**Who needs it and why**
- Small print shops that put inks, scales and conductive tracks on glass and rigid plastic sheets.
- They now print by hand and dry on racks. They want a gantry screen printing machine with a conveyor and a dryer on each side.
- Volume: 60 machines a year.

**What it must do**
- Sheets up to 700 x 700 mm, 3 to 6 mm thick, up to 6 kg.
- Images up to 500 x 650 mm.
- Squeegee force up to 300 N; the bed carries 360 N with the sheet.
- Print speed up to 800 mm/s.
- Screen can be shifted 8 mm either way in both directions, and turned 0.5 degrees either way.
- 20 dried sheets an hour, each brought to 80 °C.
- 300 mm clear under the screen for cleaning.

**What it must fit**
- Loading tables: sheets pass 860 mm above the floor.
- The shops' own screens: frames 940 x 1,200 mm, 25 to 45 mm high.
- Supply: 400 V three-phase, 11 kW; air at 6 bar.
- Floor space 6 x 2.2 m; height under 2.1 m.
- Under 1,500 kg, and rolled into place.

**Surroundings and safety**
- Indoor workshop, water-based inks. Ink, cleaner and glass splinters must not reach the drives.
- A hand that reaches in must find the machine at rest.

**Cost and maker**
- Build cost 40,000 dollars, parts and labour.
- The maker is a machine builder with a sheet-metal shop. There is no budget for casting patterns or moulds. Two fitters assemble each machine without a crane.

## Design

**What the sheet and the squeegee ask for**

The machine must hold a screen parallel to a bed while 300 N travels across it, then open far enough for cleaning. With a 6 kg sheet, the bed carries 300 + 6 x 9.81 = 359 N. Taking friction on the mesh as 0.75, the squeegee drags with 225 N. Sheets enter and leave sideways, so the squeegee runs from front to back, clear of their path.

**Four posts under the head**

A head hinged at the rear is simplest. To open 300 mm over a length of 1,240 mm it must tilt 14 degrees, and the ink runs to the hinge. Two rear columns keep it level, but the squeegee then works up to 1.1 m in front of them. That is 330 N m, which changes the printing gap along the stroke. I put a column at each corner, with lift screws 1,496 x 1,240 mm apart.

Four separate motors could rack the head if one faulted. One 1 kW servo therefore turns all four 25 x 10 ball screws, through a 5:1 reducer, three T gearboxes, four corner gearboxes and six line shafts. Its 3.2 N m gives 2π x 3.2 x 5 / 0.01 = 10 kN, or about 7 kN after losses, at 100 mm/s. The head weighs an estimated 164 kg, or 1.6 kN, so the motor has ample reserve. The brake sees 1,600 x 0.01 / (2π x 5) = 0.5 N m and holds 3.2.

**Frames from tube, true only at their seats**

At 60 a year, the cost aim and the lack of patterns rule out castings. The base and the columns are welded from S235 tube and plate, and only their seats are machined. Sixteen pads are milled to one plane for the table. The columns' sides are ground, then bolted and dowelled to ground posts.

The lower support unit alone locates each screw. The top bearing can slide 2 mm each way, so welding errors in height do not load the screw. Both bearings are pressed on at the bench. The screw then enters its 6061 lift arm sideways, through a 26 mm slot.

**The bridge and its stroke**

The side beams are 6063 extrusions of 100 x 90 mm, drilled alike from both ends so that one piece serves left and right. Each carries a size 20 rail and a module 2 rack. Driving one side only would put 225 N x 0.578 m = 130 N m of twist into the bridge, so a cross shaft joins two 24-tooth pinions.

The 750 W servo gives 2.4 x 8 / 0.024 = 800 N, about 700 N after losses, at up to 940 mm/s. With 225 N of drag, 475 N is left to accelerate an estimated 47 kg at 10 m/s². Reaching 800 mm/s takes 32 mm, or about 50 with the rotor's inertia. At the worst blade angle, 70 mm remains beyond the image.

The bridge beam is 50 x 80 mm with 8 mm walls. Under 300 N it bows by about 0.11 mm, which the 28 mm of free rubber takes up. Each blade hangs on two cylinders of 25 mm bore, which need 300 / (2 x 491) = 0.31 N/mm², or 3.1 bar.

**Setting and peeling the screen**

Motors and cameras for alignment would eat into the cost aim, so three hand knobs do it. Each front knob slides one side of the carrier: turned alike they shift the screen, turned singly they skew it. A third knob moves it sideways. Levers lock the setting.

The carrier hinges at the rear, and two stepper screws lift its front by up to 30 mm to peel the mesh off. The hinge lies 36 mm above the mesh, so full lift moves the image by up to 36 x sin 1.33° = 0.8 mm. Less lift gives less shift.

**Passing, squaring and holding a sheet**

Two belts run in gaps between the vacuum plate and its wings. They carry the sheet 7 mm above the table, set it down, and sink to 3 mm below. Bars and rollers then centre it. They stand 2.6 mm above the table: under the face of a 3 mm sheet, yet below the raised belts. The table lies on milled pads but the centring units hang on unmachined faces, so the posts have slots that set their height by 2 mm either way.

The table is an 18 mm aluminium plate with milled air channels and a bonded 2 mm skin. Between its bearers it spans 395 mm and sags about 0.03 mm under 360 N, before the channels are allowed for. A wing sags 0.05 mm. The bearers below are 60 x 40 x 4 tubes that span 940 mm, and add about 0.08 mm with 180 N on each of the inner two.

**Heat on both sides**

Hot air would need ducts and a larger blower. Quartz infrared tubes fit a hood 713 mm long. Three tubes of 1,300 W give each dryer 3.9 kW. A 580 mm reflector would leave 60 mm dark at each end of a 700 mm sheet, so it fills the hood at 704 mm, with a tube over each third. The hood's end walls stand 3 mm from it and get hot. They still have to be given a guard against touch and a warning sign, which the model lacks. Warming 6 kg of glass by 60 K takes 6 x 0.84 x 60 = 302 kJ, or 78 s if all the heat is absorbed. The sheet therefore stops in the tunnel. One dryer can warm sheets before printing while the other dries them.

The hood hangs from two rear uprights, which leaves the front open. With its arms, and the control box at its front, it weighs an estimated 52 kg and puts about 135 N m, or 29 MPa, into each 40 x 40 x 3 upright. The conveyor hangs there too: even 100 kg on one upright adds 981 x 0.47 = 461 N m, or 99 MPa, against a yield of 235. The conveyor belts are silicone-faced for 180 °C; the cut-out trips at 150 °C. Each aluminium belt bed is fixed at its middle. If it runs 100 K above the frame, its outer screws shift 670 x 23e-6 x 100 = 1.5 mm, and their slots allow 2.

**Bought parts, cables and air**

Motors, reducers, guides, screws, cylinders and switchgear are bought. The head's cables climb the right rear column and pass through a drag chain; those for the bridge go on through a second. Both chains bend at 55 mm, as the 7 mm servo cables need 7.5 x 7 = 52.5. Switchgear sits in a tower turned toward the operator. The drives sit in the base under a stainless drip tray, the lift motor under a hood of its own and the vacuum blower under a second tray.

**Building and servicing it with two people**

The base comes first. It needs trestles, as only two of the printer's six casters are its own. The belt frame and lift drive follow. Each column is built aside and rolled up on its own caster. Then come the table, side beams, screen carrier and bridge, and last the tower, then each conveyor with its dryer. Hatches in the columns open on the nuts and guide blocks. The squeegee comes out after two thumb screws are slackened.

**Check against the brief**

The model below still lacks the changes that the misses here name, and all of them hold up its release.

- Volume: the method suits it; there are no castings or moulds, only extrusion dies and jigs. Whether 60 a year can be built isn't shown; the hours for one machine have to be worked out.
- Sheets: met for large ones; the centring opens to 860 x 828 mm. It cannot square a sheet shorter than 562 mm from front to back; the buyer must say whether any are printed.
- Image: met; the blade is 610 mm long and the sweep covers 790 mm about the centre at the worst angle.
- Squeegee force and bed load: met by the sums above.
- Holding the sheet: to be tested. The 134 holes alone pull only 3 N at 120 mbar, so the grip depends on suction spreading under the sheet. The skin needs shallow grooves between the holes for that, and their pull has to be calculated before the test.
- Print speed: met; 800 mm/s takes about 50 of the 70 mm beyond the image. The drive's own limit is 940 mm/s.
- Screen setting: met singly, 10 mm and 0.56 degrees either way. Missed for both together, as they share travel: a 0.5 degree turn uses 6.3 mm of the sideways setting. For both at once the sideways setting needs 8 + 6.3 = 14.3 mm either way and the front slides 8 + 510 x sin 0.5° = 12.5 mm, with more room beside the peel arms. The trim screws, slots and arms have to be laid out anew for it.
- Dried sheets: to be tested. Heating takes at least 78 s of the 180 s available. The 704 mm reflector covers the whole of a 700 mm sheet.
- Cleaning space: met, about 355 mm above the raised belts, where the upper switch ends the lift. Ball screws run back and all four hang on one coupling, so two loose screw props, bought apart from the model's parts list, go with each machine. About 480 mm tall, they stand on the decks over the inner rails, at the front left and the rear right, and are wound up under the side beams before anyone cleans below. Each carries half of the head's 1.6 kN.
- Passing height: met; the raised belts run at 860 mm.
- Screen frames: met; the holders leave 948 x 1,220 mm for a frame, and they take and clamp heights of 22 to 47 mm.
- Supply: rated loads add up to 10.8 kW at 400 V. Motor losses come on top, though the motors do not all run at full load together. In the last step of the model's print cycle the lift and print servos still run at once. The controller must run them in turn, which leaves 10.8 - 0.75 = 10.05 kW before losses; to be tested. Air at 6 bar: met; the cylinders are rated for it, and the squeegee's need 3.1.
- Floor and height: met, 5.01 x 1.94 m and 1.85 m.
- Mass: estimated at 1,170 kg, to be weighed. Even if the printer's six casters carried all of it evenly, each would bear 195 of its 250 kg. If an uneven floor left it on four, each would bear 293, so the printer's own mass and its worst share per caster must be settled before it is rolled.
- Dirt: met for the motors and drives in the base, missed for the two centring belts. These lie partly under the post slots in the table, which must get brush strips or covers. The lift motor and the vacuum blower stand outside the drip tray, and a slot for a centring roller opens above the motor. The motor's hood therefore reaches at least 23 mm past it, and the second tray 30 mm past the blower, with 84 mm between them for cooling air. The belt motor comes within 10 mm of the passing sheets, which leaves no room for a hood, so it and the centring motors are sealed to IP65. The blower also sucks through the table's holes, so it has a filter at its inlet.
- Hands: missed. The sides have no curtain: a hand above a side guard stops the machine only if it presses the guard's safety edge. Front and rear fall short too. The light curtains are fixed to the columns, which saves a frame, but the crossbar comes within about 60 mm of the front one, and the head's back plate as near to the rear one. A hand at 2 m/s covers that in 0.03 s. The drives are given 0.2 s to brake, so curtains would have to stand 2 x 0.2 = 0.4 m clear of the 1.5 m deep head, and 1.5 + 2 x 0.4 = 2.3 m exceeds the floor space. Doors that stay locked until head and bridge are at rest must replace them, and fixed panels must close the sides, down to a slot that passes a sheet but no hand.
- Two fitters, no crane: to be tested. The columns, at an estimated 65 kg each, roll, and the 47 kg bridge can be lifted by two, but the welded base must be jacked onto its trestles.
- Cost: not costed; parts and labour must be priced against the 40,000 dollars before release. Welded frames, hand setting and pieces shared between left and right serve it.

Two details need care. The lift arm keeps only 2 mm of wall between its slot and the nearest nut screws; the tightening torque that this wall bears is still to be worked out. Cables pass close to the side cover's lower edge, which must be well deburred.

design.py (build123d, millimetres) builds the pieces and their assembly, and ends with product, the parts list, where each made piece names the folder of its shop programs. Part 1 of 8:

FILE: design.py
"""Four-post inline screen printer with two belt conveyors and two infrared dryers.

X is the sheet flow and Y the print stroke. Pieces are drawn about the origin of their own unit
(base, column, centring unit, bridge, blade, dryer, tower), and the assembly plan places the units.
"""
import math
from contextlib import contextmanager
from functools import cache
from itertools import cycle, groupby, product as every

from build123d import *


def pm(half, centre=0):
    """The two places, or the range, half to each side of centre."""
    return (centre - half, centre + half)


def mid(ends):
    return sum(ends) / 2


def extent(ends):
    return ends[1] - ends[0]


def up(start, size):
    """The range that begins at start; a negative size runs down from it."""
    return tuple(sorted((start, start + size)))


def both(*values):
    """Each value on both sides of zero."""
    return sorted({side * v for v in values for side in (-1, 1)})


def row(count, pitch, centre=0):
    return [centre + (k - (count - 1) / 2) * pitch for k in range(count)]


def grid(*axes):
    """All points with these coordinates; each is one number or several."""
    return list(every(*(a if isinstance(a, (list, tuple)) else [a] for a in axes)))


def spots(points):
    return [Pos(*p) for p in points]


# ---------------------------------------------------------------- sizes
# Metric screws: pitch, clearance hole, cap head, counterbore
PITCH = {3: 0.5, 4: 0.7, 5: 0.8, 6: 1, 8: 1.25, 10: 1.5}
CLEARANCE = {3: 3.4, 4: 4.5, 5: 5.5, 6: 6.6, 8: 9, 10: 11}
CAP_HEAD = {3: 5.5, 4: 7, 5: 8.5, 6: 10, 8: 13}
COUNTERBORE = {3: 6, 4: 8, 5: 10, 6: 11, 8: 15}
CLINCH_HOLE = 6.4  # M5 self-clinching nut
RIVET_NUTS = {5: (7, 10, 4), 6: (9, 12, 5), 8: (11, 14, 5)}  # hole, length as set, and the depth at which the thread starts
SHEET, BEND_R = 1.5, 2
VENT_D = 6.6  # lets the air out of a tube that is welded shut
SHAFT_D, SHAFT_FLAT = 20, 1
KEY, KEY_LENGTH, KEY_SEAT, KEYWAY = 6, 22, 6.5, 12.8  # DIN 6885 A; seat and keyway from the axis
KEYWAY_W = KEY + 0.06  # D10
BUTTON_HOLE, BUTTON_DEPTH = 22.5, 45  # IEC 60947-5-1
SENSOR_D = 12  # M12 x 1 barrel
CORNER_MITRES = pm(45)
GROUND, FACED = 0.5, 1  # what is ground or milled off a seat after welding
GLAND_D, GLAND_HOLE, GLAND_THREAD = 25, 25.5, 13  # M25 x 1.5
PASS_Z = 860
CASTER_H, CASTER_HOLES, CASTER_PLATE = 83, 58, 4

# Base cabinet
BASE_X = 673
RAIL = (50, 100, 3)
RAIL_Y, SIDE_X, INNER_Y = 795, 645, 495  # centre lines of the rails
LOW_Z, TOP_Z = (95, 195), (753, 853)
SIDE_Z = up(TOP_Z[0], -RAIL[1])
SIDE_FACE, INNER_FACE = SIDE_X + RAIL[0] / 2, INNER_Y - RAIL[0] / 2
FLOOR_T = 6
FLOOR_Z = LOW_Z[1] + FLOOR_T
POST_T, POST_W = 16 - GROUND, 70
SILL, JAMB, SILL_Y, SILL_Z = (20, 40, 3), (20, 20, 2), 830, (203, 773)
OPENING_Z = (SILL_Z[0] + SILL[1] / 2, SILL_Z[1] - SILL[1] / 2)
BEARER, BEARER_X, BEARER_Z = (60, 40, 4), both(100, 495), (790, 830)
TABLE_PAD, TABLE_PAD_STOCK, TABLE_PAD_Y = (30, 160, 3), 5, both(160, 360)  # milled to one plane after welding; the bolts lie between the vacuum channels
MID_POST, MID_Y, MID_Z = (50, 50, 3), 46, 570
DECK_Y, DECK_EDGE_Z, DECK_NOSE = 862, 780, 10
DOOR_X, DOOR_T, DOOR_H, DOOR_SWING = (2, 648), 20, 524, 117.5
PIVOT_X, PIVOT_D, PIVOT_LENGTH, DOOR_WASHER = 638, 6, 50, 1.6
DOOR_Z = OPENING_Z[0] + DOOR_WASHER + DOOR_H / 2
PULL, PULL_CUT, PULL_X, PULL_Z = (64, 102), (54, 92), (-57, 108), -8
LOCK_X, LOCK_D = 41, 19
LOCK_PLUG, LOCK_SQUARE, LOCK_CAM_Z = 12, 8, up(DOOR_T - 2.5, 2.5)
DOOR_BOLT_X, DOOR_BOLT_HOLE, DOOR_BOLT_TRAVEL = -70, 7, (0, 14)
BASE_CASTER = Pos(SIDE_X - 15, 0, 0)  # with the four under the columns, six bear the printer
GROMMET_HOLE, SMALL_GROMMET_HOLE = 40, 10
# Ways through the floor: a gland for each cable that leaves the base, and a grommet for the air hose
TRUNK_WAYS, CONVEYOR_WAYS, DRYER_WAYS, HOSE_WAY = [(538, -742), (582, -698)], grid((560, -560), 458), grid((560, -560), 502), (500, 480)
GLAND_WAYS = TRUNK_WAYS + CONVEYOR_WAYS + DRYER_WAYS
TRAY_X, TRAY_Y, TRAY_Z, TRAY_RIMS = SIDE_X - RAIL[0] / 2, (-560, -250), 605, (95, 14)  # the roof of the drives
BLOWER_TRAY_X, BLOWER_TRAY_Y, BLOWER_TRAY_Z, BLOWER_TRAY_RIMS = (-525, -235), (MID_Y + RAIL[0] / 2, 470), 525, (15, 60)

# Column: the origin is on the floor under the ball screw, and +y points to the core
SCREW_X, SCREW_Y = 748, 620
COVER_X, COVER_Y, COVER_Z, COVER_R, COVER_LIP, CAP_T = 73, (-50, 230), (80, 1848), 8, 25, 2
PERFORATION_D, PERFORATION_PITCH, PERFORATION_TOP, PERFORATION_ROWS = 7, (12, 14), 1822, (14, 13, 13, 11, 10)
CORE, CORE_Y, CORE_Z, PLATE_T = (120, 120, 8), 165, (LOW_Z[0], 1560), 12
CORE_FACE, CORE_SIDE = CORE_Y - CORE[1] / 2, CORE[0] / 2 - GROUND
COLUMN_CASTER = (32, 180)
DOWEL_D, DOWEL_LENGTH, DOWEL_Z = 10, 24, (345, 515)
BOSS_D, BOSS_H = 16, COVER_X - SHEET - CORE_SIDE
FACE_PAD_D, FACE_PAD_H, FACE_SCREW_Z = 25, COVER_Y[1] - SHEET - CORE_Y - CORE[1] / 2, (1075, 1460)
HATCH_Y, HATCH_Z, HATCH_LAP = (-20, 100), (880, 1800), 18  # the service opening in the outer face
DUCT, DUCT_Y, DUCT_Z = (20, 40, 2), 82, (520, 1505)  # keeps the head's cables from the carriage and the screw
HEAD_Z, LIFT = 1080, (-60, 306)
PRINT_HEIGHT = LIFT[0] + 4  # the mesh is 4 above a 6 mm sheet; the buffers let it down to 3 above a 3 mm one
PAD_W, PAD_T = 40, PLATE_T - 0.5  # ground flat after welding
PAD_Y = up(CORE_FACE, -PAD_T)
# Profile rails: width, height, screw grip; their blocks: width, length, height over the rail's foot, holes across and along
RAIL_25, BLOCK_25 = (23, 22, 13), (48, 84, 40, 35, 35)
RAIL_20, BLOCK_20 = (20, 17.5, 9), (44, 78, 30, 32, 36)
RAIL_15, BLOCK_15 = (15, 10, 5.5), (32, 58, 16, 25, 25)
RAIL_PITCH, BUFFER = 60, (40, 20, 24)
LIFT_BLOCK_Z = pm(65, HEAD_Z)
CARRIAGE_Z = (LIFT_BLOCK_Z[0] - BLOCK_25[1] / 2, LIFT_BLOCK_Z[1] + BLOCK_25[1] / 2)
LIFT_RAIL_Z = (CARRIAGE_Z[0] + LIFT[0], CARRIAGE_Z[1] + LIFT[1])
CARRIAGE_Y = up(PAD_Y[0] - BLOCK_25[2], -16.5)
ARM_HALF, ARM_H, ARM_REACH = CARRIAGE_Y[0], 70, 83
BALL_SCREW_D, LEAD, NUT_D, NUT_FLANGE, NUT_HOLES = 25, 10, 40, 12, 18  # SFU2510
NUT_PLAY = 0.6  # the nut finds the line of its screw before it is bolted down
ARM_SLOT, ARM_R = BALL_SCREW_D + 1, 3  # the screw enters the lift arm sideways, with its bearings on
BEARING_SHELF_Z, SUPPORT_D, SUPPORT_H = up(410, FACED - 15), 57, 22  # FK20 support unit
TOP_PLATE_Z, TOP_BEARING = up(CORE_Z[1] + PLATE_T, 20), (42, 12)  # 6004
BEARING_FLOAT = 2  # the support unit alone locates the screw: the 6004's outer ring slides this far each way in its seat
TOP_BEARING_Z = up(TOP_PLATE_Z[1] - BEARING_FLOAT, -TOP_BEARING[1])
BELLOWS_X, BELLOWS_TOP, BELLOWS_FOLDS = (58, 78), 1605, 24
BELLOWS_BRACKET_X, BRACKET_T = 33, 3
# The lower switch reports that the head is down and frees the print stroke; the upper one ends the lift before the buffers
SWITCH_LUG_X, SWITCH_LUG_Z = 43, (CARRIAGE_Z[0] + LIFT[0] + 5, CARRIAGE_Z[1] + LIFT[1] - 5)
# A light curtain stands before the head and another behind it, outside all that moves
BARRIER_T, BARRIER_Y, BARRIER_Z, BARRIER_LENS = 13, (169, 199), (866, 1746), (188, 197)
GUARD, GUARD_X, GUARD_Z = (40, 60, 2), 700, 920
EDGE_X, EDGE_Y, EDGE_Z = up(GUARD_X - GUARD[0] / 2, 25), 550, up(GUARD_Z + GUARD[1] / 2, 20)  # safety edge on each guard
EDGE_LEAD = (SCREW_X - mid(EDGE_X), EDGE_Z[0] + 12)  # (x, z) where its lead enters a front column
CHAIN_WAY = (34, 1560)  # where the head's cables leave the right rear column
# Each column with the side, in its own x, on which the head lies
COLUMNS = {
    "right rear": (Pos(SCREW_X, SCREW_Y, 0), -1),
    "left rear": (Pos(-SCREW_X, SCREW_Y, 0), 1),
    "left front": (Pos(-SCREW_X, -SCREW_Y, 0) * Rot(0, 0, 180), -1),
    "right front": (Pos(SCREW_X, -SCREW_Y, 0) * Rot(0, 0, 180), 1),
}

# Lift drive
DRIVE_Z, BEVEL_BOX, BEVEL_STUB = FLOOR_Z + 50, 80, 80
COUPLING_D, COUPLING_LENGTH, SHAFT_GAP = 42, 60, 6
JAW_COUPLING_D, JAW_COUPLING_LENGTH, SPIDER = 40, 66, 16
COUPLING_AT, SHAFT_START = BEVEL_STUB + SPIDER / 2, BEVEL_STUB + SPIDER
TEE_PLACES = [Pos(0, y, DRIVE_Z) * Rot(0, 0, turn) for y, turn in ((0, 0), (SCREW_Y, -90), (-SCREW_Y, 90))]
SERVO, SERVO_PILOT, SERVO_SHAFT, SERVO_HOLES = 80, 70, 19, 90 / math.sqrt(8)  # 80 mm servo flange
REDUCER_LENGTH, REDUCER_PILOT, REDUCER_STUB, REDUCER_HOLES = 110, 60, 50, 70 / math.sqrt(8)  # PLE80
LIFT_RATIO, PRINT_RATIO = 5, 8
LIFT_FLANGE_X, LIFT_BRACKET = SHAFT_START + REDUCER_STUB, (75, 100, 8)
MOTOR_HOOD_X, MOTOR_HOOD_Y, MOTOR_HOOD_Z = (125, 465), 75, FLOOR_Z + 110

# Vacuum table
TABLE_X, TABLE_Z, TABLE_SKIN = 520, up(BEARER_Z[1] + TABLE_PAD[2], 20), 2
TABLE_Y, WING_Y = 205, (255, 464)
VACUUM_X, VACUUM_Y, VACUUM_HOLE, CHANNEL = row(15, 40), row(10, 40), 1.5, (8, 6)
VACUUM_PORT, NIPPLE_THREAD, SHEET_SENSOR = (40, -120), (20, 1.5), (260, -80)
SENSOR_TOP, SENSOR_LENGTH = TABLE_Z[1] - TABLE_SKIN - 1, 45
VACUUM_ROWS = {y: [x for x in VACUUM_X if abs(y) > 30 or abs(x) < 130] for y in VACUUM_Y}
CHANNELS = [*(grid(pm(xs[-1] + 6), y) for y, xs in VACUUM_ROWS.items()), grid(VACUUM_PORT[0], pm(VACUUM_Y[-1] + 8))]
GLASS = (650, 600, 6)

# Belt frame and its guided cylinders
BELT_T, BELT_LIP, TABLE_BELT_PLAY, CONVEYOR_BELT_PLAY, CROWN = 2, 1.2, 1, 3, 0.3  # the pulleys' crowns track the belts
SHEET_DOWN, BELT_SUNK = TABLE_Z[1] - PASS_Z, 3  # the belts set the sheet down on the table, and sink clear of it
BELT_LIFT = (SHEET_DOWN - BELT_SUNK, 0)
TABLE_BELT_Y, TABLE_BELT_W, TABLE_PULLEY, TABLE_SHAFT_X = 230, 40, 80, 572
TABLE_SHAFT_Z = PASS_Z - BELT_T - TABLE_PULLEY / 2
CHEEK_Y, LIFTER_X, LIFT_BAR_Z, BELT_SLIDER_T = (276, 286), 300, (650, 665), 12
FLANGE_BEARING, FLANGE_HOLES = (90, 50, 22), 71  # UFL004
GEARMOTOR_T, GEARMOTOR_DROP, GEARMOTOR_KEY = 80, 170, 30
# Guided cylinder of 25 bore: the origin is on the body's front face, and it extends along +z
CYLINDER, CYLINDER_DEAD, CYLINDER_GAP, CYLINDER_PLATE, GUIDE_ROD_X = (93, 42), 38, 6, 10, 32
LIFTER_FACE = CYLINDER_GAP + extent(BELT_LIFT) + CYLINDER_PLATE
LIFTER_PLACES = spots(grid(pm(LIFTER_X), 0, LIFT_BAR_Z[0] - LIFTER_FACE))

# Centring unit: the origin is on top of its beam, and the posts travel along x
CENTRING_Y_Z, POST_SEAT_Y = 705, 5
CENTRING_POSTS, POST_SLOTS = {"X": (40, 10), "Y": (35, 20)}, {"X": 23, "Y": 29}  # the posts' sections, and the width of their slots
POST_SETTING = 2  # a post slides this far up or down on its screws, and is set to the height of the table
CENTRING_PLACES = {"X": Pos(0, 0, BEARER_Z[0]), "Y": Pos(POST_SEAT_Y - CENTRING_POSTS["Y"][1] / 2, 0, CENTRING_Y_Z) * Rot(0, 0, 90)}
CENTRING_AT, CENTRING_REACH = {"X": 380, "Y": 340}, {"X": (160, 440), "Y": (307, 440)}
CENTRING_BEAM, CENTRING_HALF, CENTRING_Z = (40, 80, 6), 552, -45
CENTRING_WEB = POST_SEAT_Y + BLOCK_15[2]
CENTRING_MOUNT, CENTRING_MOUNT_Y = 480, (36, 52)
CENTRING_RAIL_X, CENTRING_PULLEY_X, CENTRING_PULLEY, CENTRING_BELT_Y = (130, 470), 515, 39, (6.5, 16.5)
CENTRING_TEETH, CENTRING_PITCH, CENTRING_TAKE_UP = 25, 5, 6  # T5 belt, tensioned by sliding the motor
NEMA_23, NEMA_23_PILOT, NEMA_23_HOLES, NEMA_23_SHAFT = 56.4, 38.1, 47.14, 8
JAW_TOP = TABLE_Z[1] + 2.6  # bars and rollers stay under the face of a 3 mm sheet
JAW, JAW_Z, ROLLER_D, ROLLER_Z = (600, 44), up(JAW_TOP, -2), 20, up(JAW_TOP, -5)
JAW_PAD_D, JAW_PAD_T, JAW_PAD_PROUD = 24, 2.5, 4
JAW_PADS = grid(JAW_PAD_D / 2 - JAW[1] / 2 - JAW_PAD_PROUD, pm(175))
ROLLER_BORE = (8.2, 14, 2.6)  # bore, recess, and the floor under it

# Head: sizes of its right side
BEAM_X, BEAM_Y, BEAM_Z = up(SCREW_X - ARM_REACH, -100), 737, pm(45, HEAD_Z)
BEAM_WEB_X, BEAM_WALL, BEAM_DECK = (587, 597), 8, 12
END_PLATE_T, HEAD_TOP = 8, 1215
PRINT_RAIL_X, PRINT_STROKE, PRINT_BLOCK_Y = 625, 900, 95
PRINT_SHIFT = 45  # the stroke lies to the rear, as the squeegee's edge trails the bridge: it sweeps from -486 to 414
PRINT_RAIL_LENGTH = PRINT_STROKE + 2 * PRINT_BLOCK_Y + BLOCK_20[1]
MODULE, PINION_TEETH, RACK_TEETH, BACKLASH, PRESSURE_ANGLE = 2, 24, 155, 0.1, 20
RACK_X, RACK_Z, RACK_PITCH = (568, 588), up(BEAM_Z[1], 20), math.pi * MODULE
RACK_RIB = (12, 15)
PINION_R = MODULE * PINION_TEETH / 2
# The screen carrier's four lines are clamped to the right side beam and pass under it, inside the guard
CLEAT_Y, CLEAT_Z, UNDER_BEAM = 400, 1058, (BEAM_X[1] + 4.5, BEAM_Z[0] - 13)
BEAM_LINES = dict(zip(("right peel", "left peel", "clamp", "release"), row(4, 6, CLEAT_Y)))

# Screen carrier. Each front knob slides its own side: turned alike they shift the screen, turned singly they skew it
TRIM, TRIM_LOCK_Y = 10, -450
SHOULDER, SPRING_PACK = 30.25, (20, 10.2, 5.25)  # the shoulder screws, and the disc springs under their heads as fitted
TRIM_BAR_X, TRIM_BAR_Y, TRIM_BAR_Z = up(BEAM_X[0], -25), (-700, 655), (1040, 1090)
TRIM_LUG_Y, TRIM_COLLAR, TRIM_THREAD, STAR_KNOB_D = (-738, -718), 5, 40, 42
TRIM_SCREW, KNOB_FLAT = (16, 3, 7.8), 4  # collar, and the width and diameter of the thread relief
PEEL_ARM_X, PEEL_ARM_Y, PEEL_ARM_Z = (500, 520), (-740, 655), (940, 1010)
CROSSBAR_Y, CROSSBAR_Z = up(PEEL_ARM_Y[0], 25), up(PEEL_ARM_Z[0], 50)
ARM_TONGUE_Y = (PEEL_ARM_Y[0], CROSSBAR_Y[1] + 2)
HINGE, PEEL_PIN, PEEL_X, PEEL = (635, 955), (-655, 965), 478, (0, 30)  # (y, z) of the pins
PEEL_SHELF_Z, PEEL_SHOE_TOP, PIN_D, BUSH_D = up(TRIM_BAR_Z[1], 12), 1000, 10, 14
PEEL_SHOE, PEEL_NUT_H, PIN_FLOAT = (12, 25, 48), 5.2, 0.8
BUSH_PRESS, ROD_BUSH_PRESS, BUSH_FLANGE = 0.02, 0.05, (20, 5)  # the press closes a bush less than its f9 pin is under size
CHEEK_PLATE_Y, PEEL_SWITCH = up(TRIM_BAR_Y[0], -8), (PEEL_X, PEEL_SHOE_TOP + 8)  # the shoe comes before the switch 8 above home
GIB, GIB_Z = (17, 10), (960, 1000)
ROD_Y, ROD_Z, ROD_BUSH = 594, 992, 23
ROD_BRACKET_X, ROD_BRACKET_END, ROD_TOP = (395, 415), -480, ROD_Z + 22
ROD_BLOCK_X, ROD_BLOCK_HALF = (ROD_BRACKET_X[1] + TRIM, 486), 26
SCREEN, SCREEN_TUBE, MESH_Z, MESH_T = (940, 1200), (40, 30, 4), 919, 0.2
HOLDER_X, HOLDER_Y, HOLDER_Z = (430, 480), ROD_Y + ROD_BLOCK_HALF, (MESH_Z - 3, 975)
HOLDER_WEB, STOP_Z, LATCH_X, LATCH_T = 6, MESH_Z + 15, 440, 8
FRAME_CLAMPS, CLAMP_STROKE = grid(450, pm(350), HOLDER_Z[1]), (-8, 22)  # for frames of 25 to 45
CLAMP_PORTS, CLAMP_FLOOR = (12, 44), 8
SIDE_TRIM = (-530, 988)  # (y, z) of the third knob
SIDE_NUT_X, SIDE_NUT_HALF, STRAP_Z = up(ROD_BRACKET_X[1] + 18, 30), 20, up(ROD_TOP, 4)

# Bridge: the origin is on the floor under its middle
BRIDGE_Y = -3 * RACK_PITCH
BRIDGE, PRINT_TRAVEL = Pos(0, BRIDGE_Y, 0), pm(PRINT_STROKE / 2, PRINT_SHIFT - BRIDGE_Y)
BRIDGE_END_X, BRIDGE_HALF, BRIDGE_Z = (545, 561), 147, (1110, 1325)
BRIDGE_BEAM_Y, BRIDGE_BEAM_Z = 25, up(BRIDGE_Z[1], -80)
SHOE_Z, CROSS_SHAFT_Z = up(BEAM_Z[1] + BLOCK_20[2], 16), RACK_Z[1] - MODULE + PINION_R
PRINT_MOTOR, PRINT_FLANGE_X, MOTOR_PLATE_T = (-85, CROSS_SHAFT_Z + 95), -455, 15  # (y, z) of its axis
PRINT_PULLEY, PRINT_BELT_W, PRINT_BELT_T, PRINT_BELT_X = 49.8, 25, 3, -422  # 32 teeth 5M
PRINT_BELT_RUN = Vector(PRINT_MOTOR) - Vector(0, CROSS_SHAFT_Z)  # in (y, z)
TENSIONER_D, TENSIONER_TAKE_UP, TENSIONER_WAY = 30.7, 8, PRINT_BELT_RUN.normalized().rotate(Axis.Z, 90)  # 20 teeth, inside the belt
TENSIONER = tuple(Vector(0, CROSS_SHAFT_Z) + PRINT_BELT_RUN / 2 + TENSIONER_WAY * 27)[:2]
PINION_HUB, PINION_HUB_D, CROSS_SHAFT_KEYS = 14, 38, [*pm(RACK_X[1] - 1), PRINT_BELT_X]
CROSS_JOINT_X = PRINT_BELT_X + 55  # a coupling squares the bridge; slid aside, it lets a new belt through
PANEL_X, PANEL_Z, PANEL_T = 543, (1108, 1412), 2
PANEL_RAIL, PANEL_SLOTS, PANEL_SLOT = 16, grid(410, (1133, 1154)), (163, 11)
ROOF_POST_X, REGULATOR_X = 330, (400, 470)
BRIDGE_WAY = (110, 1292)  # (y, z) of the cable holes

# Blades: the origin is on the pivot, and -y faces away from the bridge beam
BLADE_Y, BLADE_X, BLADE_PIVOT_Z = BRIDGE_BEAM_Y + CYLINDER[1] / 2, 185, 1030
BLADE_TRAVEL, BLADE_LENGTH, SQUEEGEE_ANGLE, SQUEEGEE = (-25, 50), 610, 20, (9, 50)  # the edge reaches the table at any angle, and lifts over a 45 frame
BLADE_ANGLES, QUADRANT_R = (0, 30), 32
BLADE_CYLINDER_Z = BRIDGE_BEAM_Z[0] + 11
BLADE_FACE = CYLINDER_GAP + BLADE_TRAVEL[1] + CYLINDER_PLATE
HANGER_TOP, HANGER_LEG = BLADE_CYLINDER_Z - BLADE_FACE - BLADE_PIVOT_Z, (16, 52)
CARRIER_Z, CARRIER_HALF, BLADE_HEAD, BLADE_CLAMP_X = (-44, -24), 10, 12, 285
BAYONET = (6, 12)  # the width of the slots in which a blade hangs, and how far it slides in them
RUBBER_TOP, STRIP_T, SQUEEZE = CARRIER_Z[0] - BLADE_HEAD - 10, 5, 0.3

# Drag chains: a link runs along x from its eyes to its pins, and bends toward +z
LINK_PITCH, LINK_W, LINK_T, LINK_PIN, LINK_SWING = 32, 58, 20, 6, 32.8  # the links' stops hold the bend at R55
LINK_ROOM, LINK_SEAM, LINK_PLAY = (34, 16), 23, 0.2  # the cables' room, and where inner and outer cheeks meet
HEAD_LINKS, BRIDGE_LINKS = (8, 6), (10, 9)  # links of the fixed run and of the towed run
BEND_HINGES = 5.5  # the last hinge of a bend turns half as far as the others
CHAIN_WINDOW = (36, 20)  # where the cables leave the head's chain
TOW_ANGLE = 18  # the last link dips into the tow bracket
LAST_LINK = Vector(LINK_PITCH, 0, 0).rotate(Axis.Y, -TOW_ANGLE)
CHAIN_BEND = sum(Vector(LINK_PITCH, 0, 0).rotate(Axis.Y, -180 * k / BEND_HINGES) for k in range(1, math.ceil(BEND_HINGES)))  # from its first pin to its last
CHAIN_BIGHT = CHAIN_BEND.Z - LAST_LINK.Z
TROUGH_Y, TROUGH_Z, TROUGH_PLAY = (-530, 170), up(HEAD_TOP, -26), 0.3  # the bridge chain's fixed run lies sunk in the side cover
TROUGH_FLOOR, TROUGH_RAMP = TROUGH_Z[0] + SHEET, 90  # the cables sink to the floor along this length
TOW_LENGTH, TOW_BACK = 34, BRIDGE_Z[1] - TROUGH_FLOOR - LINK_T / 2 - CHAIN_BIGHT
HEAD_CHAIN_X, HEAD_CHAIN_Y, HEAD_CHAIN_TOP = 738, up(SCREW_Y + COVER_Y[0] - BRACKET_T, -LINK_T / 2 - CHAIN_BIGHT), 1432
BRIDGE_CHAIN_X, BRIDGE_CHAIN_Y = 632, (-280, 67)
TROUGH_X = pm(BEAM_X[1] - BRIDGE_CHAIN_X, BRIDGE_CHAIN_X)
HEAD_TOW = Location(Plane((HEAD_CHAIN_X, HEAD_CHAIN_Y[0], HEAD_CHAIN_TOP - TOW_LENGTH), (0, 0, 1), (0, 1, 0)))
BRIDGE_TOW = BRIDGE * Location(Plane((BRIDGE_CHAIN_X, BRIDGE_CHAIN_Y[1] - TOW_LENGTH, BRIDGE_Z[1] - TOW_BACK), (0, 1, 0), (0, 0, -1)))
HEAD_ANCHOR, BRIDGE_ANCHOR = (tow * Pos((fixed - towed + 1) * LINK_PITCH + CHAIN_BEND.X - LAST_LINK.X, 0, CHAIN_BIGHT) * Rot(0, 180, 0)
                              for tow, (fixed, towed) in ((HEAD_TOW, HEAD_LINKS), (BRIDGE_TOW, BRIDGE_LINKS)))

# Conveyor: sizes of the right one
CONVEYOR_X, CONVEYOR_Y, CONVEYOR_TUBE = (SIDE_X - RAIL[0] / 2, 2500), 425, (50, 100, 4)
CONVEYOR_INSIDE = CONVEYOR_Y - CONVEYOR_TUBE[0] / 2
CROSS_TUBE, CROSS_X, CROSS_SHIFT = (60, 30, 3), row(3, 670, 1518), 14
CONVEYOR_BELT_Y, CONVEYOR_BELT_W, CONVEYOR_PULLEY, CONVEYOR_SHAFT_X = 290, 130, 50, (690, 2440)
CONVEYOR_SHAFT_Z = PASS_Z - BELT_T - CONVEYOR_PULLEY / 2
BED_Z, BED_HALF, BED_FOOT, BED_T = (TOP_Z[0] + CROSS_TUBE[1], PASS_Z - BELT_T), 73, 17, 3
BED_SLOT = 9  # the bed is fixed at its middle, and grows both ways in the dryer's heat
BED_END = 15  # from the shafts: the bed fills the nips, and its walls cover them
END_SENSOR, SENSOR_LUG_Z = (CONVEYOR_X[1] - 22, 0), up(825, FLOOR_T)  # stops a sheet at the far end

# Dryer: the origin is on the floor under the middle of its hood
DRYER_X = {"left": -mid(CROSS_X[1:]) - CROSS_SHIFT, "right": mid(CROSS_X[:2]) - CROSS_SHIFT}
STAND_TUBE, STAND_X, STAND_Y = (40, 40, 3), 335, (-440, 470)  # centre lines
STAND_HALF, CASTER_PAD = STAND_TUBE[0] / 2, 8
STAND_Z = CASTER_H + CASTER_PAD + STAND_HALF
STAND_CASTERS = spots(grid(pm(STAND_X - 20), (STAND_Y[0] + 20, STAND_Y[1] - 20), 0))
BRACE_FOOT_Y, BRACE_ANGLE = -215, 32
UPRIGHT_FACE, CONVEYOR_ARM_Y = STAND_Y[1] - STAND_HALF, -230
HOOD_X, HOOD_Y, HOOD_Z, HOOD_SEAM, HOOD_R = STAND_X + STAND_HALF + SHEET, 560, (895, 1215), 1095, 70
HOOD_MOUTH, SKIRT_H = (410, 920), 45
HOOD_VENT, HOOD_VENTS = (30, 6), [p for p in grid(row(17, 60), 1132) + grid(row(18, 60), 1116) if abs(p[0]) > 80]
HOOD_FLOOR_Z, HOOD_WAY = up(HOOD_Z[0], CAP_T), (50 - STAND_X, STAND_Y[1] + 40)
LAMP_X, LAMP_Y, LAMP_Z, LAMP_CAP = row(3, 234), 420, 1015, 16
REFLECTOR_X, REFLECTOR_Z, HOOD_TIE_Y = 352, HOOD_SEAM - STAND_HALF, pm(380)  # covers the longest sheet
REFLECTOR_DEPTH = 145  # its four flanges shade the hood's walls from the tubes
PROBE_X, PROBE_D, PROBE_LENGTH = mid(LAMP_X[1:]), 6, 175  # its tip hangs in the lamps' light, 40 above the belts
HOOD_FAN, HOOD_FAN_Y = 120, pm(190)
BOX_X, BOX_Y, BOX_TOP, BOX_R = 260, (-555, -225), 1392, 25
BOX_ROWS, BOX_COLUMNS, CONTROLLER_CUT = (1285, 1347), (-165, -52, 72, 180), 45
CLEAT_T, CLEAT_H, CLEAT_HOLE, CLEAT_PITCH = 6, 25, 14, 208
LEGEND, LEGEND_T = (46, (16, 27)), 0.5  # width of the tab, and its reach above the button
BOX_FAN, BOX_FAN_D, BOX_WAY = (-380, 1292), 84, (-120, -300)

# Tower: the origin is on the floor under the middle of its face
TOWER_HALF, TOWER_DEPTH, TOWER_Z, TOWER_R, TOWER_LIP, TOWER_TURN = 200, 120, (82, 1781), 12, 36, -38
TOWER = Pos(836, -835, 0) * Rot(0, 0, TOWER_TURN) * Pos(TOWER_HALF, 0, 0)
TOWER_BRACKET, TOWER_BRACKET_Z = (70, 50), (260, 1100)  # width and height
SCREEN_BEZEL, SCREEN_CUT, DISPLAY, TOUCH_Z = (276, 220), (260, 202), (254, 186), 1556
DISPLAY_Z, DISPLAY_SEAT, DISPLAY_ROOM, DISPLAY_LIP, GASKET_SQUEEZE = (3, 5.5), (2.5, 6), 1.5, 2, 0.15
TOWER_BUTTONS, TOWER_BUTTON_Z = {"Stop button": -112, "White button": 0, "Mushroom button": 100}, 1387
BACKPLATE_HALF, BACKPLATE_Z, BACKPLATE_Y = 155, (190, 1320), up(SHEET + BOSS_H, BRACKET_T)
DIN_Z, DIN_LENGTH, DIN_H = (300, 520, 740, 1180), 290, 7.5  # EN 60715 top-hat rail 35 x 7.5
ISOLATOR_X, ISOLATOR_Z, TOWER_BACK_Z = 52, 1700, (TOWER_Z[0] + 2, 1658)  # the isolator stays on the tower when the back comes off
TOWER_WAYS = grid((-140, -85, -35), 65)  # glands for the supply and the two trunks
BOARD, BOARD_HOLES, BOARD_Z, BOARD_LIFT = (130, 80, 1.6), grid(pm(60), pm(35)), 950, 8
TOWER_BACK_Y, EARTH_LUG_T, TOOTHED_WASHER_T = up(TOWER_DEPTH, 2), 1, 0.6
BOARD_INLET_X, BOARD_OUTLET_X, BOARD_PLUG_Y = -47, row(6, 15, 10.5), 32
BOARD_LOADS = {"belt lift": 2, "squeegee": 2, "flood blade": 2, "frame clamps": 2, "vacuum": 8, "air dump": 2}  # watts

# Gear in the base: the origin of each plate is on the floor plate under its face
GEAR_PLATES, GEAR_PLATE = spots(grid(pm(340), -330, FLOOR_Z)), (250, 300, 70)
BLOWER_PLACE = Pos(-380, 300, FLOOR_Z)
# What each plate carries: name, x, and width, height and depth
BASE_GEAR = [
    [("Lift servo drive", -205, (60, 170, 170)), ("Print servo drive", -130, (50, 170, 170)), ("Stepper driver", -45, (80, 150, 110)),
     *(("Belt driver", x, (50, 150, 120)) for x in (50, 120, 190))],
    [("Air set", -180, (100, 170, 70)), ("Valve bank", -50, (110, 100, 70)), ("Vacuum valve", 60, (60, 100, 70)), ("Base terminals", 175, (130, 60, 50))],
]
GEAR_SIZES, GEAR_Z = {name: size for plate in BASE_GEAR for name, _, size in plate}, 180
# What the tower's rails carry: name, rail, x, and width, height and depth
TOWER_GEAR = [("Tower terminals", 0, 0, (220, 50, 45)), ("Breaker", 1, -85, (72, 85, 70)), ("Mains filter", 1, -10, (60, 110, 80)), ("Contactor", 1, 50, (45, 80, 85)),
              ("Contactor", 1, 100, (45, 80, 85)), ("Power supply", 2, -60, (125, 100, 90)), ("Control breaker", 2, 20, (18, 85, 70)), ("Safety relay", 2, 60, (45, 100, 90)),
              ("Fuse block", 2, 105, (36, 80, 70)), ("Controller", 3, 0, (220, 90, 83))]
GEAR_SIZES.update({name: size for name, _, _, size in TOWER_GEAR})

# Leads on the floor
MAINS_PLUG, AIR_PLUG = (-2230, 590, 32), (300, 1000, 10)


# ---------------------------------------------------------------- features
CUT = Mode.SUBTRACT
HOME, HALF_TURN = Location(), Rot(0, 0, 180)
PAIR = [HOME, HALF_TURN]
WAYS = {sign + name: Vector(*(float(sign + "1") * (name == n) for n in "XYZ")) for sign in "+-" for name in "XYZ"}
HANGING = (Align.CENTER, Align.CENTER, Align.MAX)


def across(axis, at):
    """The sketch plane square to an axis. Its coordinates are the two others: (y, z), (x, z) or (x, y)."""
    return {"X": Plane.YZ.offset(at), "Y": Plane.XZ.offset(-at), "Z": Plane.XY.offset(at)}[axis]


def facing(point, way):
    """A place whose z axis points that way."""
    turn = {"+Z": (0, 0, 0), "-Z": (180, 0, 0), "+X": (0, 90, 0), "-X": (0, -90, 0), "+Y": (-90, 0, 0), "-Y": (90, 0, 0)}
    return Pos(*point) * Rot(*turn[way])


def oblong(u, v, r=0):
    return [(u[0], v[0], r), (u[1], v[0], r), (u[1], v[1], r), (u[0], v[1], r)]


def symmetric(half):
    """A whole outline from its half at positive u."""
    return [*half, *((-u, *rest) for u, *rest in reversed(half))]


def figure(corners):
    """A sketch through corners (u, v) or (u, v, radius)."""
    if sum(a[0] * b[1] - b[0] * a[1] for a, b in zip(corners, [*corners[1:], corners[0]])) < 0:
        corners = corners[::-1]
    with BuildSketch() as sketch:
        Polygon(*(c[:2] for c in corners), align=None)
        for u, v, r in (c for c in corners if c[2:] and c[2]):
            fillet(sketch.vertices().sort_by_distance((u, v, 0))[0], r)
    return sketch.sketch


def prism(axis, outline, reach, mode=Mode.ADD, voids=()):
    """Sketch an outline, less its voids, and extrude it along the axis."""
    outer, inner = figure(outline), [figure(v) for v in voids]
    with BuildSketch(across(axis, reach[0])) as sketch:
        add(outer)
        for void in inner:
            add(void, mode=CUT)
    extrude(sketch.sketch, extent(reach), dir=WAYS["+" + axis], mode=mode)


def block(x, y, z, mode=Mode.ADD, r=0, axis="Z"):
    """A block between three ranges, its edges along the axis rounded by r."""
    u, v, reach = {"X": (y, z, x), "Y": (x, z, y), "Z": (x, y, z)}[axis]
    prism(axis, oblong(u, v, r), reach, mode)


def rounds(axis, d, reach, centres=((0, 0),), mode=Mode.ADD):
    with BuildSketch(across(axis, reach[0])) as sketch:
        with Locations(*centres):
            Circle(d / 2)
    extrude(sketch.sketch, extent(reach), dir=WAYS["+" + axis], mode=mode)


def holes(axis, d, reach, centres=((0, 0),)):
    rounds(axis, d, reach, centres, CUT)


def slots(axis, length, width, reach, centres=((0, 0),), turn=0, mode=CUT):
    with BuildSketch(across(axis, reach[0])) as sketch:
        with Locations(*centres):
            SlotOverall(length, width, rotation=turn)
    extrude(sketch.sketch, extent(reach), dir=WAYS["+" + axis], mode=mode)


def hexagon(flats, reach, mode=Mode.ADD):
    with BuildSketch(across("Z", reach[0])) as sketch:
        RegularPolygon(flats / 2, 6, major_radius=False)
    extrude(sketch.sketch, extent(reach), mode=mode)


def turned(profile, place=HOME, mode=Mode.ADD):
    """Revolve corners (radius, z) about the z axis of a place."""
    revolve(place * (Plane.XZ * figure(profile)), Axis.Z.located(place), mode=mode)


def sleeve(outside, bore, z, edge=0.5):
    """The profile of a ring or, with no bore, a pin, its edges chamfered."""
    r, b = outside / 2, bore / 2
    inner = [(b + edge, z[1]), (b, z[1] - edge), (b, z[0] + edge), (b + edge, z[0])] if bore else [(0, z[1]), (0, z[0])]
    return [(r - edge, z[0]), (r, z[0] + edge), (r, z[1] - edge), (r - edge, z[1]), *inner]


def tube(axis, section, reach, centre=(0, 0), vent=True):
    """Hollow section (u, v, wall) with the corners of EN 10219, and a vent in its lower or rear wall."""
    u, v, wall = section
    sides = [(pm(u / 2 - inset, centre[0]), pm(v / 2 - inset, centre[1]), 2 * wall - inset) for inset in (0, wall)]
    prism(axis, oblong(*sides[0]), reach, voids=[oblong(*sides[1])])
    along = reach[0] + 0.4 * extent(reach)
    if vent and axis == "Z":
        holes("Y", VENT_D, up(centre[1], v), [(centre[0], along)])
    elif vent:
        holes("Z", VENT_D, up(centre[1], -v), [(along, centre[0]) if axis == "X" else (centre[0], along)])


def mitre(length, start, end):
    """Saw both ends of a piece that lies about the origin along X; each cut leans by its angle toward +X."""
    for side, angle in ((-1, start), (1, end)):
        split(bisect_by=Plane((side * length / 2, 0, 0), z_dir=Vector(-side, 0, 0).rotate(Axis.Z, -angle)))


def folded(axis, path, reach, t=SHEET, r=BEND_R):
    """Sheet bent along a path of corners (u, v) or (u, v, inside radius); the metal lies left of the path."""
    points = [Vector(*p[:2]) for p in path]
    runs = [(b - a).normalized() for a, b in zip(points, points[1:])]
    right, left = [], []
    for corner, p, before, after in zip(path, points, [runs[0], *runs], [*runs, runs[-1]]):
        inside, turn = corner[2] if corner[2:] else r, before.cross(after).Z
        q = p + (before + after).rotate(Axis.Z, 90) * (t / (1 + before.dot(after)))
        radii = (0, 0) if abs(turn) < 1e-6 else (inside + t, inside) if turn > 0 else (inside, inside + t)
        right.append((p.X, p.Y, radii[0]))
        left.append((q.X, q.Y, radii[1]))
    prism(axis, right + left[::-1], reach)


def tray(x, y, ends, sides, t=SHEET):
    """A pan on z = 0: flanges of two heights rise at its x ends and y sides, with relieved corners."""
    relief = BEND_R + t + 1
    folded("Y", [(x[0], ends), (x[0], 0), (x[1], 0), (x[1], ends)], (y[0] + relief, y[1] - relief), t)
    folded("X", [(y[0], sides), (y[0], 0), (y[1], 0), (y[1], sides)], (x[0] + relief, x[1] - relief), t)


def belt_loop(centres, d, t, width):
    """An endless belt on two like pulleys that lie on the X axis, about the origin."""
    slots("Y", centres + d + 2 * t, d + 2 * t, pm(width / 2), mode=Mode.ADD)
    slots("Y", centres + d, d, pm(width / 2))


def wrap(wheels, t):
    """A sketch of what a belt of thickness t encloses, on wheels (centre, radius) that follow each other anticlockwise."""
    corners = []
    for (a, ra), (b, rb) in zip(wheels, [*wheels[1:], wheels[0]]):
        run = Vector(b) - Vector(a)
        outward = run.normalized().rotate(Axis.Z, -math.degrees(math.acos((ra - rb) / run.length)))
        corners += [Vector(a) + outward * (ra + t), Vector(b) + outward * (rb + t)]
    with BuildSketch() as sketch:
        with BuildLine():
            for start, end, onward in zip(corners[::2], corners[1::2], [*corners[2::2], corners[0]]):
                Line(start, end)
                TangentArc(end, onward, tangent=end - start)
        make_face()
    return sketch.sketch

class Bolts:
    """A pattern of like screws. Their heads bear at the points and face that way, sunk so deep; they clamp grip.

    The pieces cut their holes from the pattern; at is where the piece lies in the pattern's coordinates.
    """

    def __init__(self, d, length, way, points, grip, sunk=0, head="Cap"):
        self.d, self.length, self.way, self.grip, self.sunk, self.head = d, length, way, grip, sunk, head
        self.places = [facing(p, way) for p in points]
        self.name = f"{head} screw M{d}x{length}"

    def longer(self, length):
        return Bolts(self.d, length, self.way, [place.position for place in self.places], self.grip, self.sunk, self.head)

    def below(self, depth, at=HOME):
        return [at.inverse() * place * Pos(0, 0, -depth) for place in self.places]

    def bore(self, d, start, depth, at=HOME):
        with Locations(*self.below(start, at)):
            Cylinder(d / 2, depth, align=HANGING, mode=CUT)

    def clear(self, at=HOME):
        """Clearance holes, with their counterbores or countersinks."""
        self.bore(CLEARANCE[self.d], 0, self.grip, at)
        if self.sunk:
            self.bore(COUNTERBORE[self.d], -self.sunk, self.sunk, at)
        if self.head == "Countersunk":
            with Locations(*self.below(0, at)):
                Cone(0, 1.12 * self.d, 1.12 * self.d, align=HANGING, mode=CUT)

    def tap(self, through=0, at=HOME):
        """Threads through a wall, or blind ones with their run-out and the drill's point."""
        pitch = PITCH[self.d]
        depth = through or math.ceil(self.length - self.grip + 2 * pitch)
        self.bore(self.d, self.grip, depth, at)
        if not through:
            core = self.d - pitch
            self.bore(core, self.grip + depth, 2 * pitch, at)
            with Locations(*self.below(self.grip + depth + 2 * pitch, at)):
                Cone(0, core / 2, 0.3 * core, align=HANGING, mode=CUT)

    def clinch(self, t=SHEET, at=HOME):
        """Holes for self-clinching nuts in the sheet behind the grip."""
        self.bore(CLINCH_HOLE, self.grip, t, at)

    def rivet(self, wall, at=HOME):
        """Holes for rivet nuts in the wall of a tube."""
        self.bore(RIVET_NUTS[self.d][0], self.grip, wall, at)

    def threads(self, depth, at=HOME):
        """The tapped holes of a bought part."""
        return [thread(self.d, a.position, b.position, male=False) for a, b in zip(self.below(self.grip, at), self.below(self.grip + depth, at))]


def cover_screws(way, points, grip=SHEET):
    return Bolts(5, 10, way, points, grip, head="Button")


def tube_screws(way, points, grip=SHEET):
    """Cover screws that reach the thread of a rivet nut."""
    return cover_screws(way, points, grip).longer(12)


def thread(d, start, end, male=True, pitch=None):
    return {"male": male, "d": d, "pitch": pitch or PITCH[d], "from": listed(start), "to": listed(end)}


def listed(vector):
    return [round(v, 4) + 0 for v in vector]


# ---------------------------------------------------------------- parts list
STEEL, SHEET_STEEL, SHAFT_STEEL, STAINLESS = "mild steel S235", "steel DC01", "steel C45", "stainless steel 304"
ALU, ALU_PROFILE, ALU_SHEET = "aluminium 6061-T6", "aluminium 6063-T6", "aluminium 5052-H32"
BLACK, GLOSS_BLACK, OFF_WHITE, ANODISED = "#232427 paint", "#050506 paint", "#dddcd6 paint", "aluminium"
PIECES = {}


def title(function):
    return function.__name__.removeprefix("make_").replace("_", " ").capitalize()


def made(material, finish, **more):
    """Enters the piece of a function as one that the shop makes."""
    def enter(function):
        PIECES[title(function)] = {"folder": function.__name__.removeprefix("make_"), "material": material, "finish": finish, **more}
        return function
    return enter


def bought(what, finish=None, grams=None, **more):
    """Enters the piece of a function as a bought one."""
    def enter(function):
        PIECES[title(function)] = {key: v for key, v in {"bought": what, "finish": finish, "grams": grams, **more}.items() if v is not None}
        return function
    return enter


# ---------------------------------------------------------------- screw patterns
CASTER_BOLTS = Bolts(6, 12, "-Z", grid(pm(CASTER_HOLES / 2), pm(CASTER_HOLES / 2), CASTER_H - CASTER_PLATE - 1), CASTER_PLATE + 1)
DECK_SCREWS = tube_screws("-Y", grid(both(300, 600), INNER_FACE - SHEET, 840))
SIDE_SCREWS = [tube_screws("+X", grid(SIDE_FACE + SHEET, row(3, 520), mid(z))) for z in (LOW_Z, SIDE_Z)]
REAR_SCREWS = tube_screws("+Y", grid(row(3, 580), SILL_Y + SILL[0] / 2 + SHEET, SILL_Z))
LOCK_CAM_SCREW = cover_screws("+Z", [(0, 0, LOCK_CAM_Z[1])], 0.3)
CATCH_SCREWS = tube_screws("-Z", grid(pm(30), -RAIL_Y, TOP_Z[0] - 3), 3)
SIDE_WAYS = {-1: "-X", 1: "+X"}
COLUMN_BOLTS = {s: Bolts(8, 25, way, grid(s * (CORE_SIDE + POST_T), pm(20, CORE_Y), row(3, 170, 430)), POST_T) for s, way in SIDE_WAYS.items()}
INNER_COVER_SCREWS = {s: cover_screws(way, grid(s * COVER_X, CORE_Y - 35, (1325, 1540))) for s, way in SIDE_WAYS.items()}
OUTER_COVER_SCREWS = {-s: cover_screws(way, grid(s * COVER_X, CORE_Y, 150)) for s, way in SIDE_WAYS.items()}
FACE_SCREWS = Bolts(8, 16, "+Y", grid(0, COVER_Y[1], FACE_SCREW_Z), SHEET + FACE_PAD_H, head="Button")
HATCH_SCREWS = {-s: cover_screws(way, grid(s * (COVER_X + SHEET), pm((extent(HATCH_Y) + HATCH_LAP) / 2, mid(HATCH_Y)), row(3, 420, mid(HATCH_Z)))) for s, way in SIDE_WAYS.items()}
BARRIER_BOLTS = {s: Bolts(4, 20, way, grid(s * (CORE_SIDE + BARRIER_T), BARRIER_Y[0] + 9, pm(230, mid(BARRIER_Z))), BARRIER_T) for s, way in SIDE_WAYS.items()}
TRAY_SCREWS = {-s: tube_screws(way, grid(s * (SHEET - TRAY_X), pm(115, mid(TRAY_Y)), TRAY_Z + 80)) for s, way in SIDE_WAYS.items()}
BLOWER_TRAY_SCREWS = tube_screws("+Y", grid(pm(110, mid(BLOWER_TRAY_X)), BLOWER_TRAY_Y[0] + SHEET, BLOWER_TRAY_Z + 40))
BELLOWS_SCREWS = cover_screws("-Y", grid(pm(25), COVER_Y[0], BELLOWS_TOP + 30))
GUARD_SCREWS = cover_screws("-Y", grid(0, COVER_Y[0] - BRACKET_T, pm(20, GUARD_Z)), BRACKET_T)
LIFT_RAIL_PLACE = facing((0, PAD_Y[0], mid(LIFT_RAIL_Z)), "-Y")
LIFT_RAIL_BOLTS = Bolts(6, 20, "+Z", grid(0, row(10, RAIL_PITCH), RAIL_25[2]), RAIL_25[2], RAIL_25[1] - RAIL_25[2])
BUFFER_BOLT = Bolts(6, 20, "+Z", [(0, 0, 11)], 11, BUFFER[2] - 11)
LIFT_BUFFERS = spots(grid(0, pm((extent(LIFT_RAIL_Z) + BUFFER[1]) / 2), 0))
LIFT_BLOCKS = spots(grid(0, [z - mid(LIFT_RAIL_Z) for z in LIFT_BLOCK_Z], 0))
LIFT_BLOCK_BOLTS = Bolts(6, 16, "+Z", grid(pm(BLOCK_25[3] / 2), pm(BLOCK_25[4] / 2), BLOCK_25[2] + 9), 9, extent(CARRIAGE_Y) - 9)
ARM_BOLTS = Bolts(8, 20, "+Y", grid(pm(27), ARM_HALF + 7, pm(14)), 7, extent(CARRIAGE_Y) - 7)
NUT_BOLTS = Bolts(6, 25, "+Z", grid(pm(NUT_HOLES), pm(NUT_HOLES), ARM_H / 2 + NUT_FLANGE), NUT_FLANGE)
SHUTTER_SCREWS = cover_screws("-Z", grid(52, pm(22), -ARM_H / 2 - SHEET))
SUPPORT_BOLTS = Bolts(6, 25, "+Z", grid(pm(REDUCER_HOLES), pm(REDUCER_HOLES), 12), 12, SUPPORT_H - 12)
TOP_PLATE_BOLTS = Bolts(8, 30, "+Z", grid(pm(30), pm(30, CORE_Y), TOP_PLATE_Z[1]), extent(TOP_PLATE_Z))
BEARING_COVER_SCREWS = cover_screws("+Z", grid(pm(27.5), 0, TOP_PLATE_Z[1] + BRACKET_T), BRACKET_T)
BEVEL_BOLTS = Bolts(6, 16, "+Z", grid(pm(47), pm(32), FLOOR_Z - DRIVE_Z + 10), 10)
LIFT_BRACKET_BOLTS = Bolts(6, 16, "+Z", grid(pm(18, LIFT_FLANGE_X + 35), pm(53), FLOOR_Z + LIFT_BRACKET[2]), LIFT_BRACKET[2])
LIFT_REDUCER_PLACE = facing((LIFT_FLANGE_X, 0, DRIVE_Z), "-X")
MOTOR_HOOD_SCREWS = cover_screws("+Z", grid(pm(130, mid(MOTOR_HOOD_X)), -MOTOR_HOOD_Y - 17, FLOOR_Z + SHEET))
REDUCER_BOLTS = Bolts(6, 16, "+Z", grid(pm(REDUCER_HOLES), pm(REDUCER_HOLES), 8), 8, 7)
SERVO_BOLTS = Bolts(5, 16, "-Z", grid(pm(SERVO_HOLES), pm(SERVO_HOLES), -REDUCER_LENGTH - 8), 8)
TABLE_BOLTS = Bolts(6, 16, "-Z", grid(BEARER_X, TABLE_PAD_Y, BEARER_Z[1] - BEARER[2]), BEARER[2] + TABLE_PAD[2], BEARER[1] - BEARER[2])
CYLINDER_BOLTS = Bolts(5, 55, "-Y", grid(pm(18), -CYLINDER[1] / 2, (-17, -41)), CYLINDER[1])
LIFT_BAR_BOLTS = Bolts(6, 20, "+Z", grid(pm(18), 0, 12), 12, extent(LIFT_BAR_Z) - 12)
CHEEK_BOLTS = Bolts(6, 20, "+Y", grid(pm(30), CHEEK_Y[1], mid(LIFT_BAR_Z)), extent(CHEEK_Y))
SLIDER_BRACKET_BOLTS = Bolts(6, 20, "+Y", grid(pm(10), CHEEK_Y[1], 813), extent(CHEEK_Y))
SLIDER_BOLTS = Bolts(5, 16, "+Z", grid(pm(10), TABLE_BELT_Y, PASS_Z - BELT_T - 6), BELT_SLIDER_T - 6, 6)
# About a shaft's axis, on the face of the wall that it passes; the wall lies toward +y of a bearing and -y of a gearmotor
BEARING_BOLTS = Bolts(8, 20, "-Y", grid(pm(FLANGE_HOLES / 2), -11, 0), 11)
GEARMOTOR_BOLTS = Bolts(6, 70, "+Y", grid(pm(26), 62, (6, -50)), 62, GEARMOTOR_T - 62)
TABLE_KEY_Y, CONVEYOR_KEY_Y = CHEEK_Y[1] + GEARMOTOR_KEY, CONVEYOR_INSIDE + CONVEYOR_TUBE[0] + GEARMOTOR_KEY
CENTRING_BOLTS = Bolts(6, 20, "-Z", grid(pm(CENTRING_MOUNT), CENTRING_MOUNT_Y, -CENTRING_BEAM[2]), CENTRING_BEAM[2])
CENTRING_RAILS = [facing((x, CENTRING_WEB, CENTRING_Z), "-Y") * Rot(0, 0, -90) for x in pm(mid(CENTRING_RAIL_X))]
CENTRING_RAIL_BOLTS = Bolts(3, 10, "+Z", grid(0, row(5, 80), RAIL_15[2]), RAIL_15[2], RAIL_15[1] - RAIL_15[2])
POST_BOLTS = Bolts(3, 10, "+Z", grid(pm(BLOCK_15[3] / 2), pm(BLOCK_15[4] / 2), BLOCK_15[2] + 6.5), 6.5, CENTRING_POSTS["Y"][1] - 6.5)
POST_SEAT = facing((0, CENTRING_WEB, 0), "-Y")
BELT_CLAMP_BOLTS = Bolts(3, 16, "-Y", grid(pm(8), POST_SEAT_Y - POST_BOLTS.grip, 28), POST_BOLTS.grip, POST_BOLTS.sunk)
STEPPER_BOLTS = Bolts(4, 12, "-Y", grid(pm(NEMA_23_HOLES / 2, CENTRING_PULLEY_X), CENTRING_WEB, pm(NEMA_23_HOLES / 2, CENTRING_Z)), CENTRING_BEAM[2])
IDLER_BOLT = Bolts(5, 25, "-Y", [(-CENTRING_PULLEY_X, CENTRING_WEB - 18, CENTRING_Z)], 18)
JAW_SCREWS = Bolts(3, 10, "+Z", grid(pm(12), pm(5), extent(JAW_Z)), extent(JAW_Z), head="Countersunk")
ROLLER_PIN = Bolts(5, 9, "+Z", [(0, 0, 0)], 0)
HUB_SCREW = Bolts(6, 10, "+Z", [(0, 0, SHAFT_D / 2 - SHAFT_FLAT + 10)], 0, head="Set")
BEAM_BOLTS = Bolts(8, 20, "-X", grid(BEAM_X[1] - BEAM_WALL, both(*pm(22, SCREW_Y)), pm(16, HEAD_Z)), BEAM_WALL, extent(BEAM_X) - BEAM_WALL)
BEAM_ENDS = [(x, BEAM_Z[1] - BEAM_DECK / 2) for x in (622, 640)] + grid(mid(BEAM_WEB_X), (1052, 1095))
END_PLATE_BOLTS = {way: Bolts(5, 20, way, [(x, y, z) for x, z in BEAM_ENDS], END_PLATE_T) for way, y in zip(("-Y", "+Y"), pm(BEAM_Y + END_PLATE_T))}
BEAM_COVER_SCREWS = cover_screws("+X", grid(BEAM_X[1] + SHEET, [0, -480, -440, 440, 480], 1100))
CLEAT_BOLTS = Bolts(5, 16, "+X", grid(BEAM_X[1] + 10, pm(18, CLEAT_Y), CLEAT_Z), 10)
PRINT_RAIL_PLACES = {side: Pos(PRINT_RAIL_X, side * PRINT_SHIFT, BEAM_Z[1]) for side in SIDE_WAYS}
PRINT_RAIL_BOLTS = Bolts(5, 20, "+Z", grid(0, row(19, RAIL_PITCH), RAIL_20[2]), RAIL_20[2], RAIL_20[1] - RAIL_20[2])
PRINT_BUFFERS = spots(grid(0, pm((PRINT_RAIL_LENGTH + BUFFER[1]) / 2), 0))
RACK_PLACES = {side: Pos(mid(RACK_X), side * round(PRINT_SHIFT / RACK_PITCH) * RACK_PITCH, RACK_Z[0]) for side in SIDE_WAYS}
RACK_BOLTS = Bolts(5, 30, "-X", grid(-extent(RACK_X) / 2, row(5, 220), RACK_RIB[1] / 2), extent(RACK_X))
TRIM_GUIDES = Bolts(8, 13, "-X", grid(BEAM_X[0], pm(520), mid(TRIM_BAR_Z)), 0)  # threads of the shoulder screws
TRIM_LOCK = Bolts(8, 40, "-X", [(TRIM_BAR_X[0], TRIM_LOCK_Y, mid(TRIM_BAR_Z))], extent(TRIM_BAR_X))
STRAP_LOCK = Bolts(8, 20, "+Z", [(mid(ROD_BRACKET_X), ROD_BRACKET_END - 15, STRAP_Z[1])], extent(STRAP_Z))
HINGE_PIN = Bolts(8, 13, "-X", [(PEEL_ARM_X[1] + BUSH_FLANGE[1], *HINGE)], 0)
SKEW_PINS = Bolts(8, 13, "+Z", grid(pm(mid(PEEL_ARM_X)), mid(CROSSBAR_Y), CROSSBAR_Z[1]), 0)
SHOE_PIN = Bolts(8, 13, "-X", [(PEEL_ARM_X[0], *PEEL_PIN)], 0)
TRIM_LUG_BOLTS = Bolts(5, 35, "-X", grid(BEAM_X[0] - 26, mid(TRIM_LUG_Y), pm(16, mid(TRIM_BAR_Z))), 26)
TRIM_NUT = Bolts(10, TRIM_THREAD - 8, "-Y", [(mid(TRIM_BAR_X), TRIM_BAR_Y[0], mid(TRIM_BAR_Z))], 0)
KNOB_SCREW = Bolts(6, 8, "+X", [(KNOB_FLAT + 8, 0, 8)], 0, head="Set")
HANGER_BOLTS = Bolts(6, 30, "-X", grid(TRIM_BAR_X[0] - 15, (HINGE[0] - 45, HINGE[0] - 15), mid(TRIM_BAR_Z)), 15)
SHELF_BOLTS = Bolts(6, 25, "+Z", grid(mid(TRIM_BAR_X), (-645, -620), PEEL_SHELF_Z[1]), extent(PEEL_SHELF_Z))
PEEL_MOTOR_BOLTS = Bolts(4, 16, "+Z", grid(pm(NEMA_23_HOLES / 2), pm(NEMA_23_HOLES / 2), 5), 5)
CHEEK_PLATE_BOLTS = Bolts(5, 20, "-Y", grid((PEEL_X - 12, PEEL_X + 45), CHEEK_PLATE_Y[0], mid(PEEL_SHELF_Z)), extent(CHEEK_PLATE_Y))
GIB_BOLTS = Bolts(4, 16, "+Y", grid(pm(20, mid(PEEL_ARM_X)), CHEEK_PLATE_Y[1] + GIB[1], pm(11, mid(GIB_Z))), GIB[1])
CROSSBAR_BOLTS = Bolts(6, 30, "-Y", grid(pm(mid(ROD_BRACKET_X)), CROSSBAR_Y[1] - 18, pm(14, mid(CROSSBAR_Z))), 18, 7)
ROD_BLOCK_BOLTS = Bolts(5, 20, "+Z", grid(458, pm(18), HOLDER_Z[1] + 12), 12, 27)
ROD_SET_SCREW = Bolts(6, 10, "+Z", [(478, 0, ROD_Z + SHAFT_D / 2 + 10)], 0, head="Set")
CLAMP_BOLTS = Bolts(5, 60, "+Z", [(-14, -14, 52), (14, 14, 52)], 52)
REGISTER_SCREWS = Bolts(5, 20, "+X", grid(SCREEN[0] / 2 + 20, pm(440), MESH_Z + 11), SCREEN[0] / 2 + 20 - HOLDER_X[1])
STOP_BOLTS = Bolts(5, 16, "+X", grid(HOLDER_X[1], 0, pm(7, STOP_Z)), HOLDER_WEB)
STOP_PLACES = spots(grid(0, pm(mid((SCREEN[1] / 2, HOLDER_Y))), 0))
LATCH_SCREW = Bolts(5, 20, "+Y", [(LATCH_X, HOLDER_Y + LATCH_T, ROD_TOP - 7)], LATCH_T)
STOP_SCREW = Bolts(5, 35, "+Y", [(LATCH_X, SCREEN[1] / 2 + 35, STOP_Z)], SCREEN[1] / 2 + 35 - HOLDER_Y - LATCH_T)
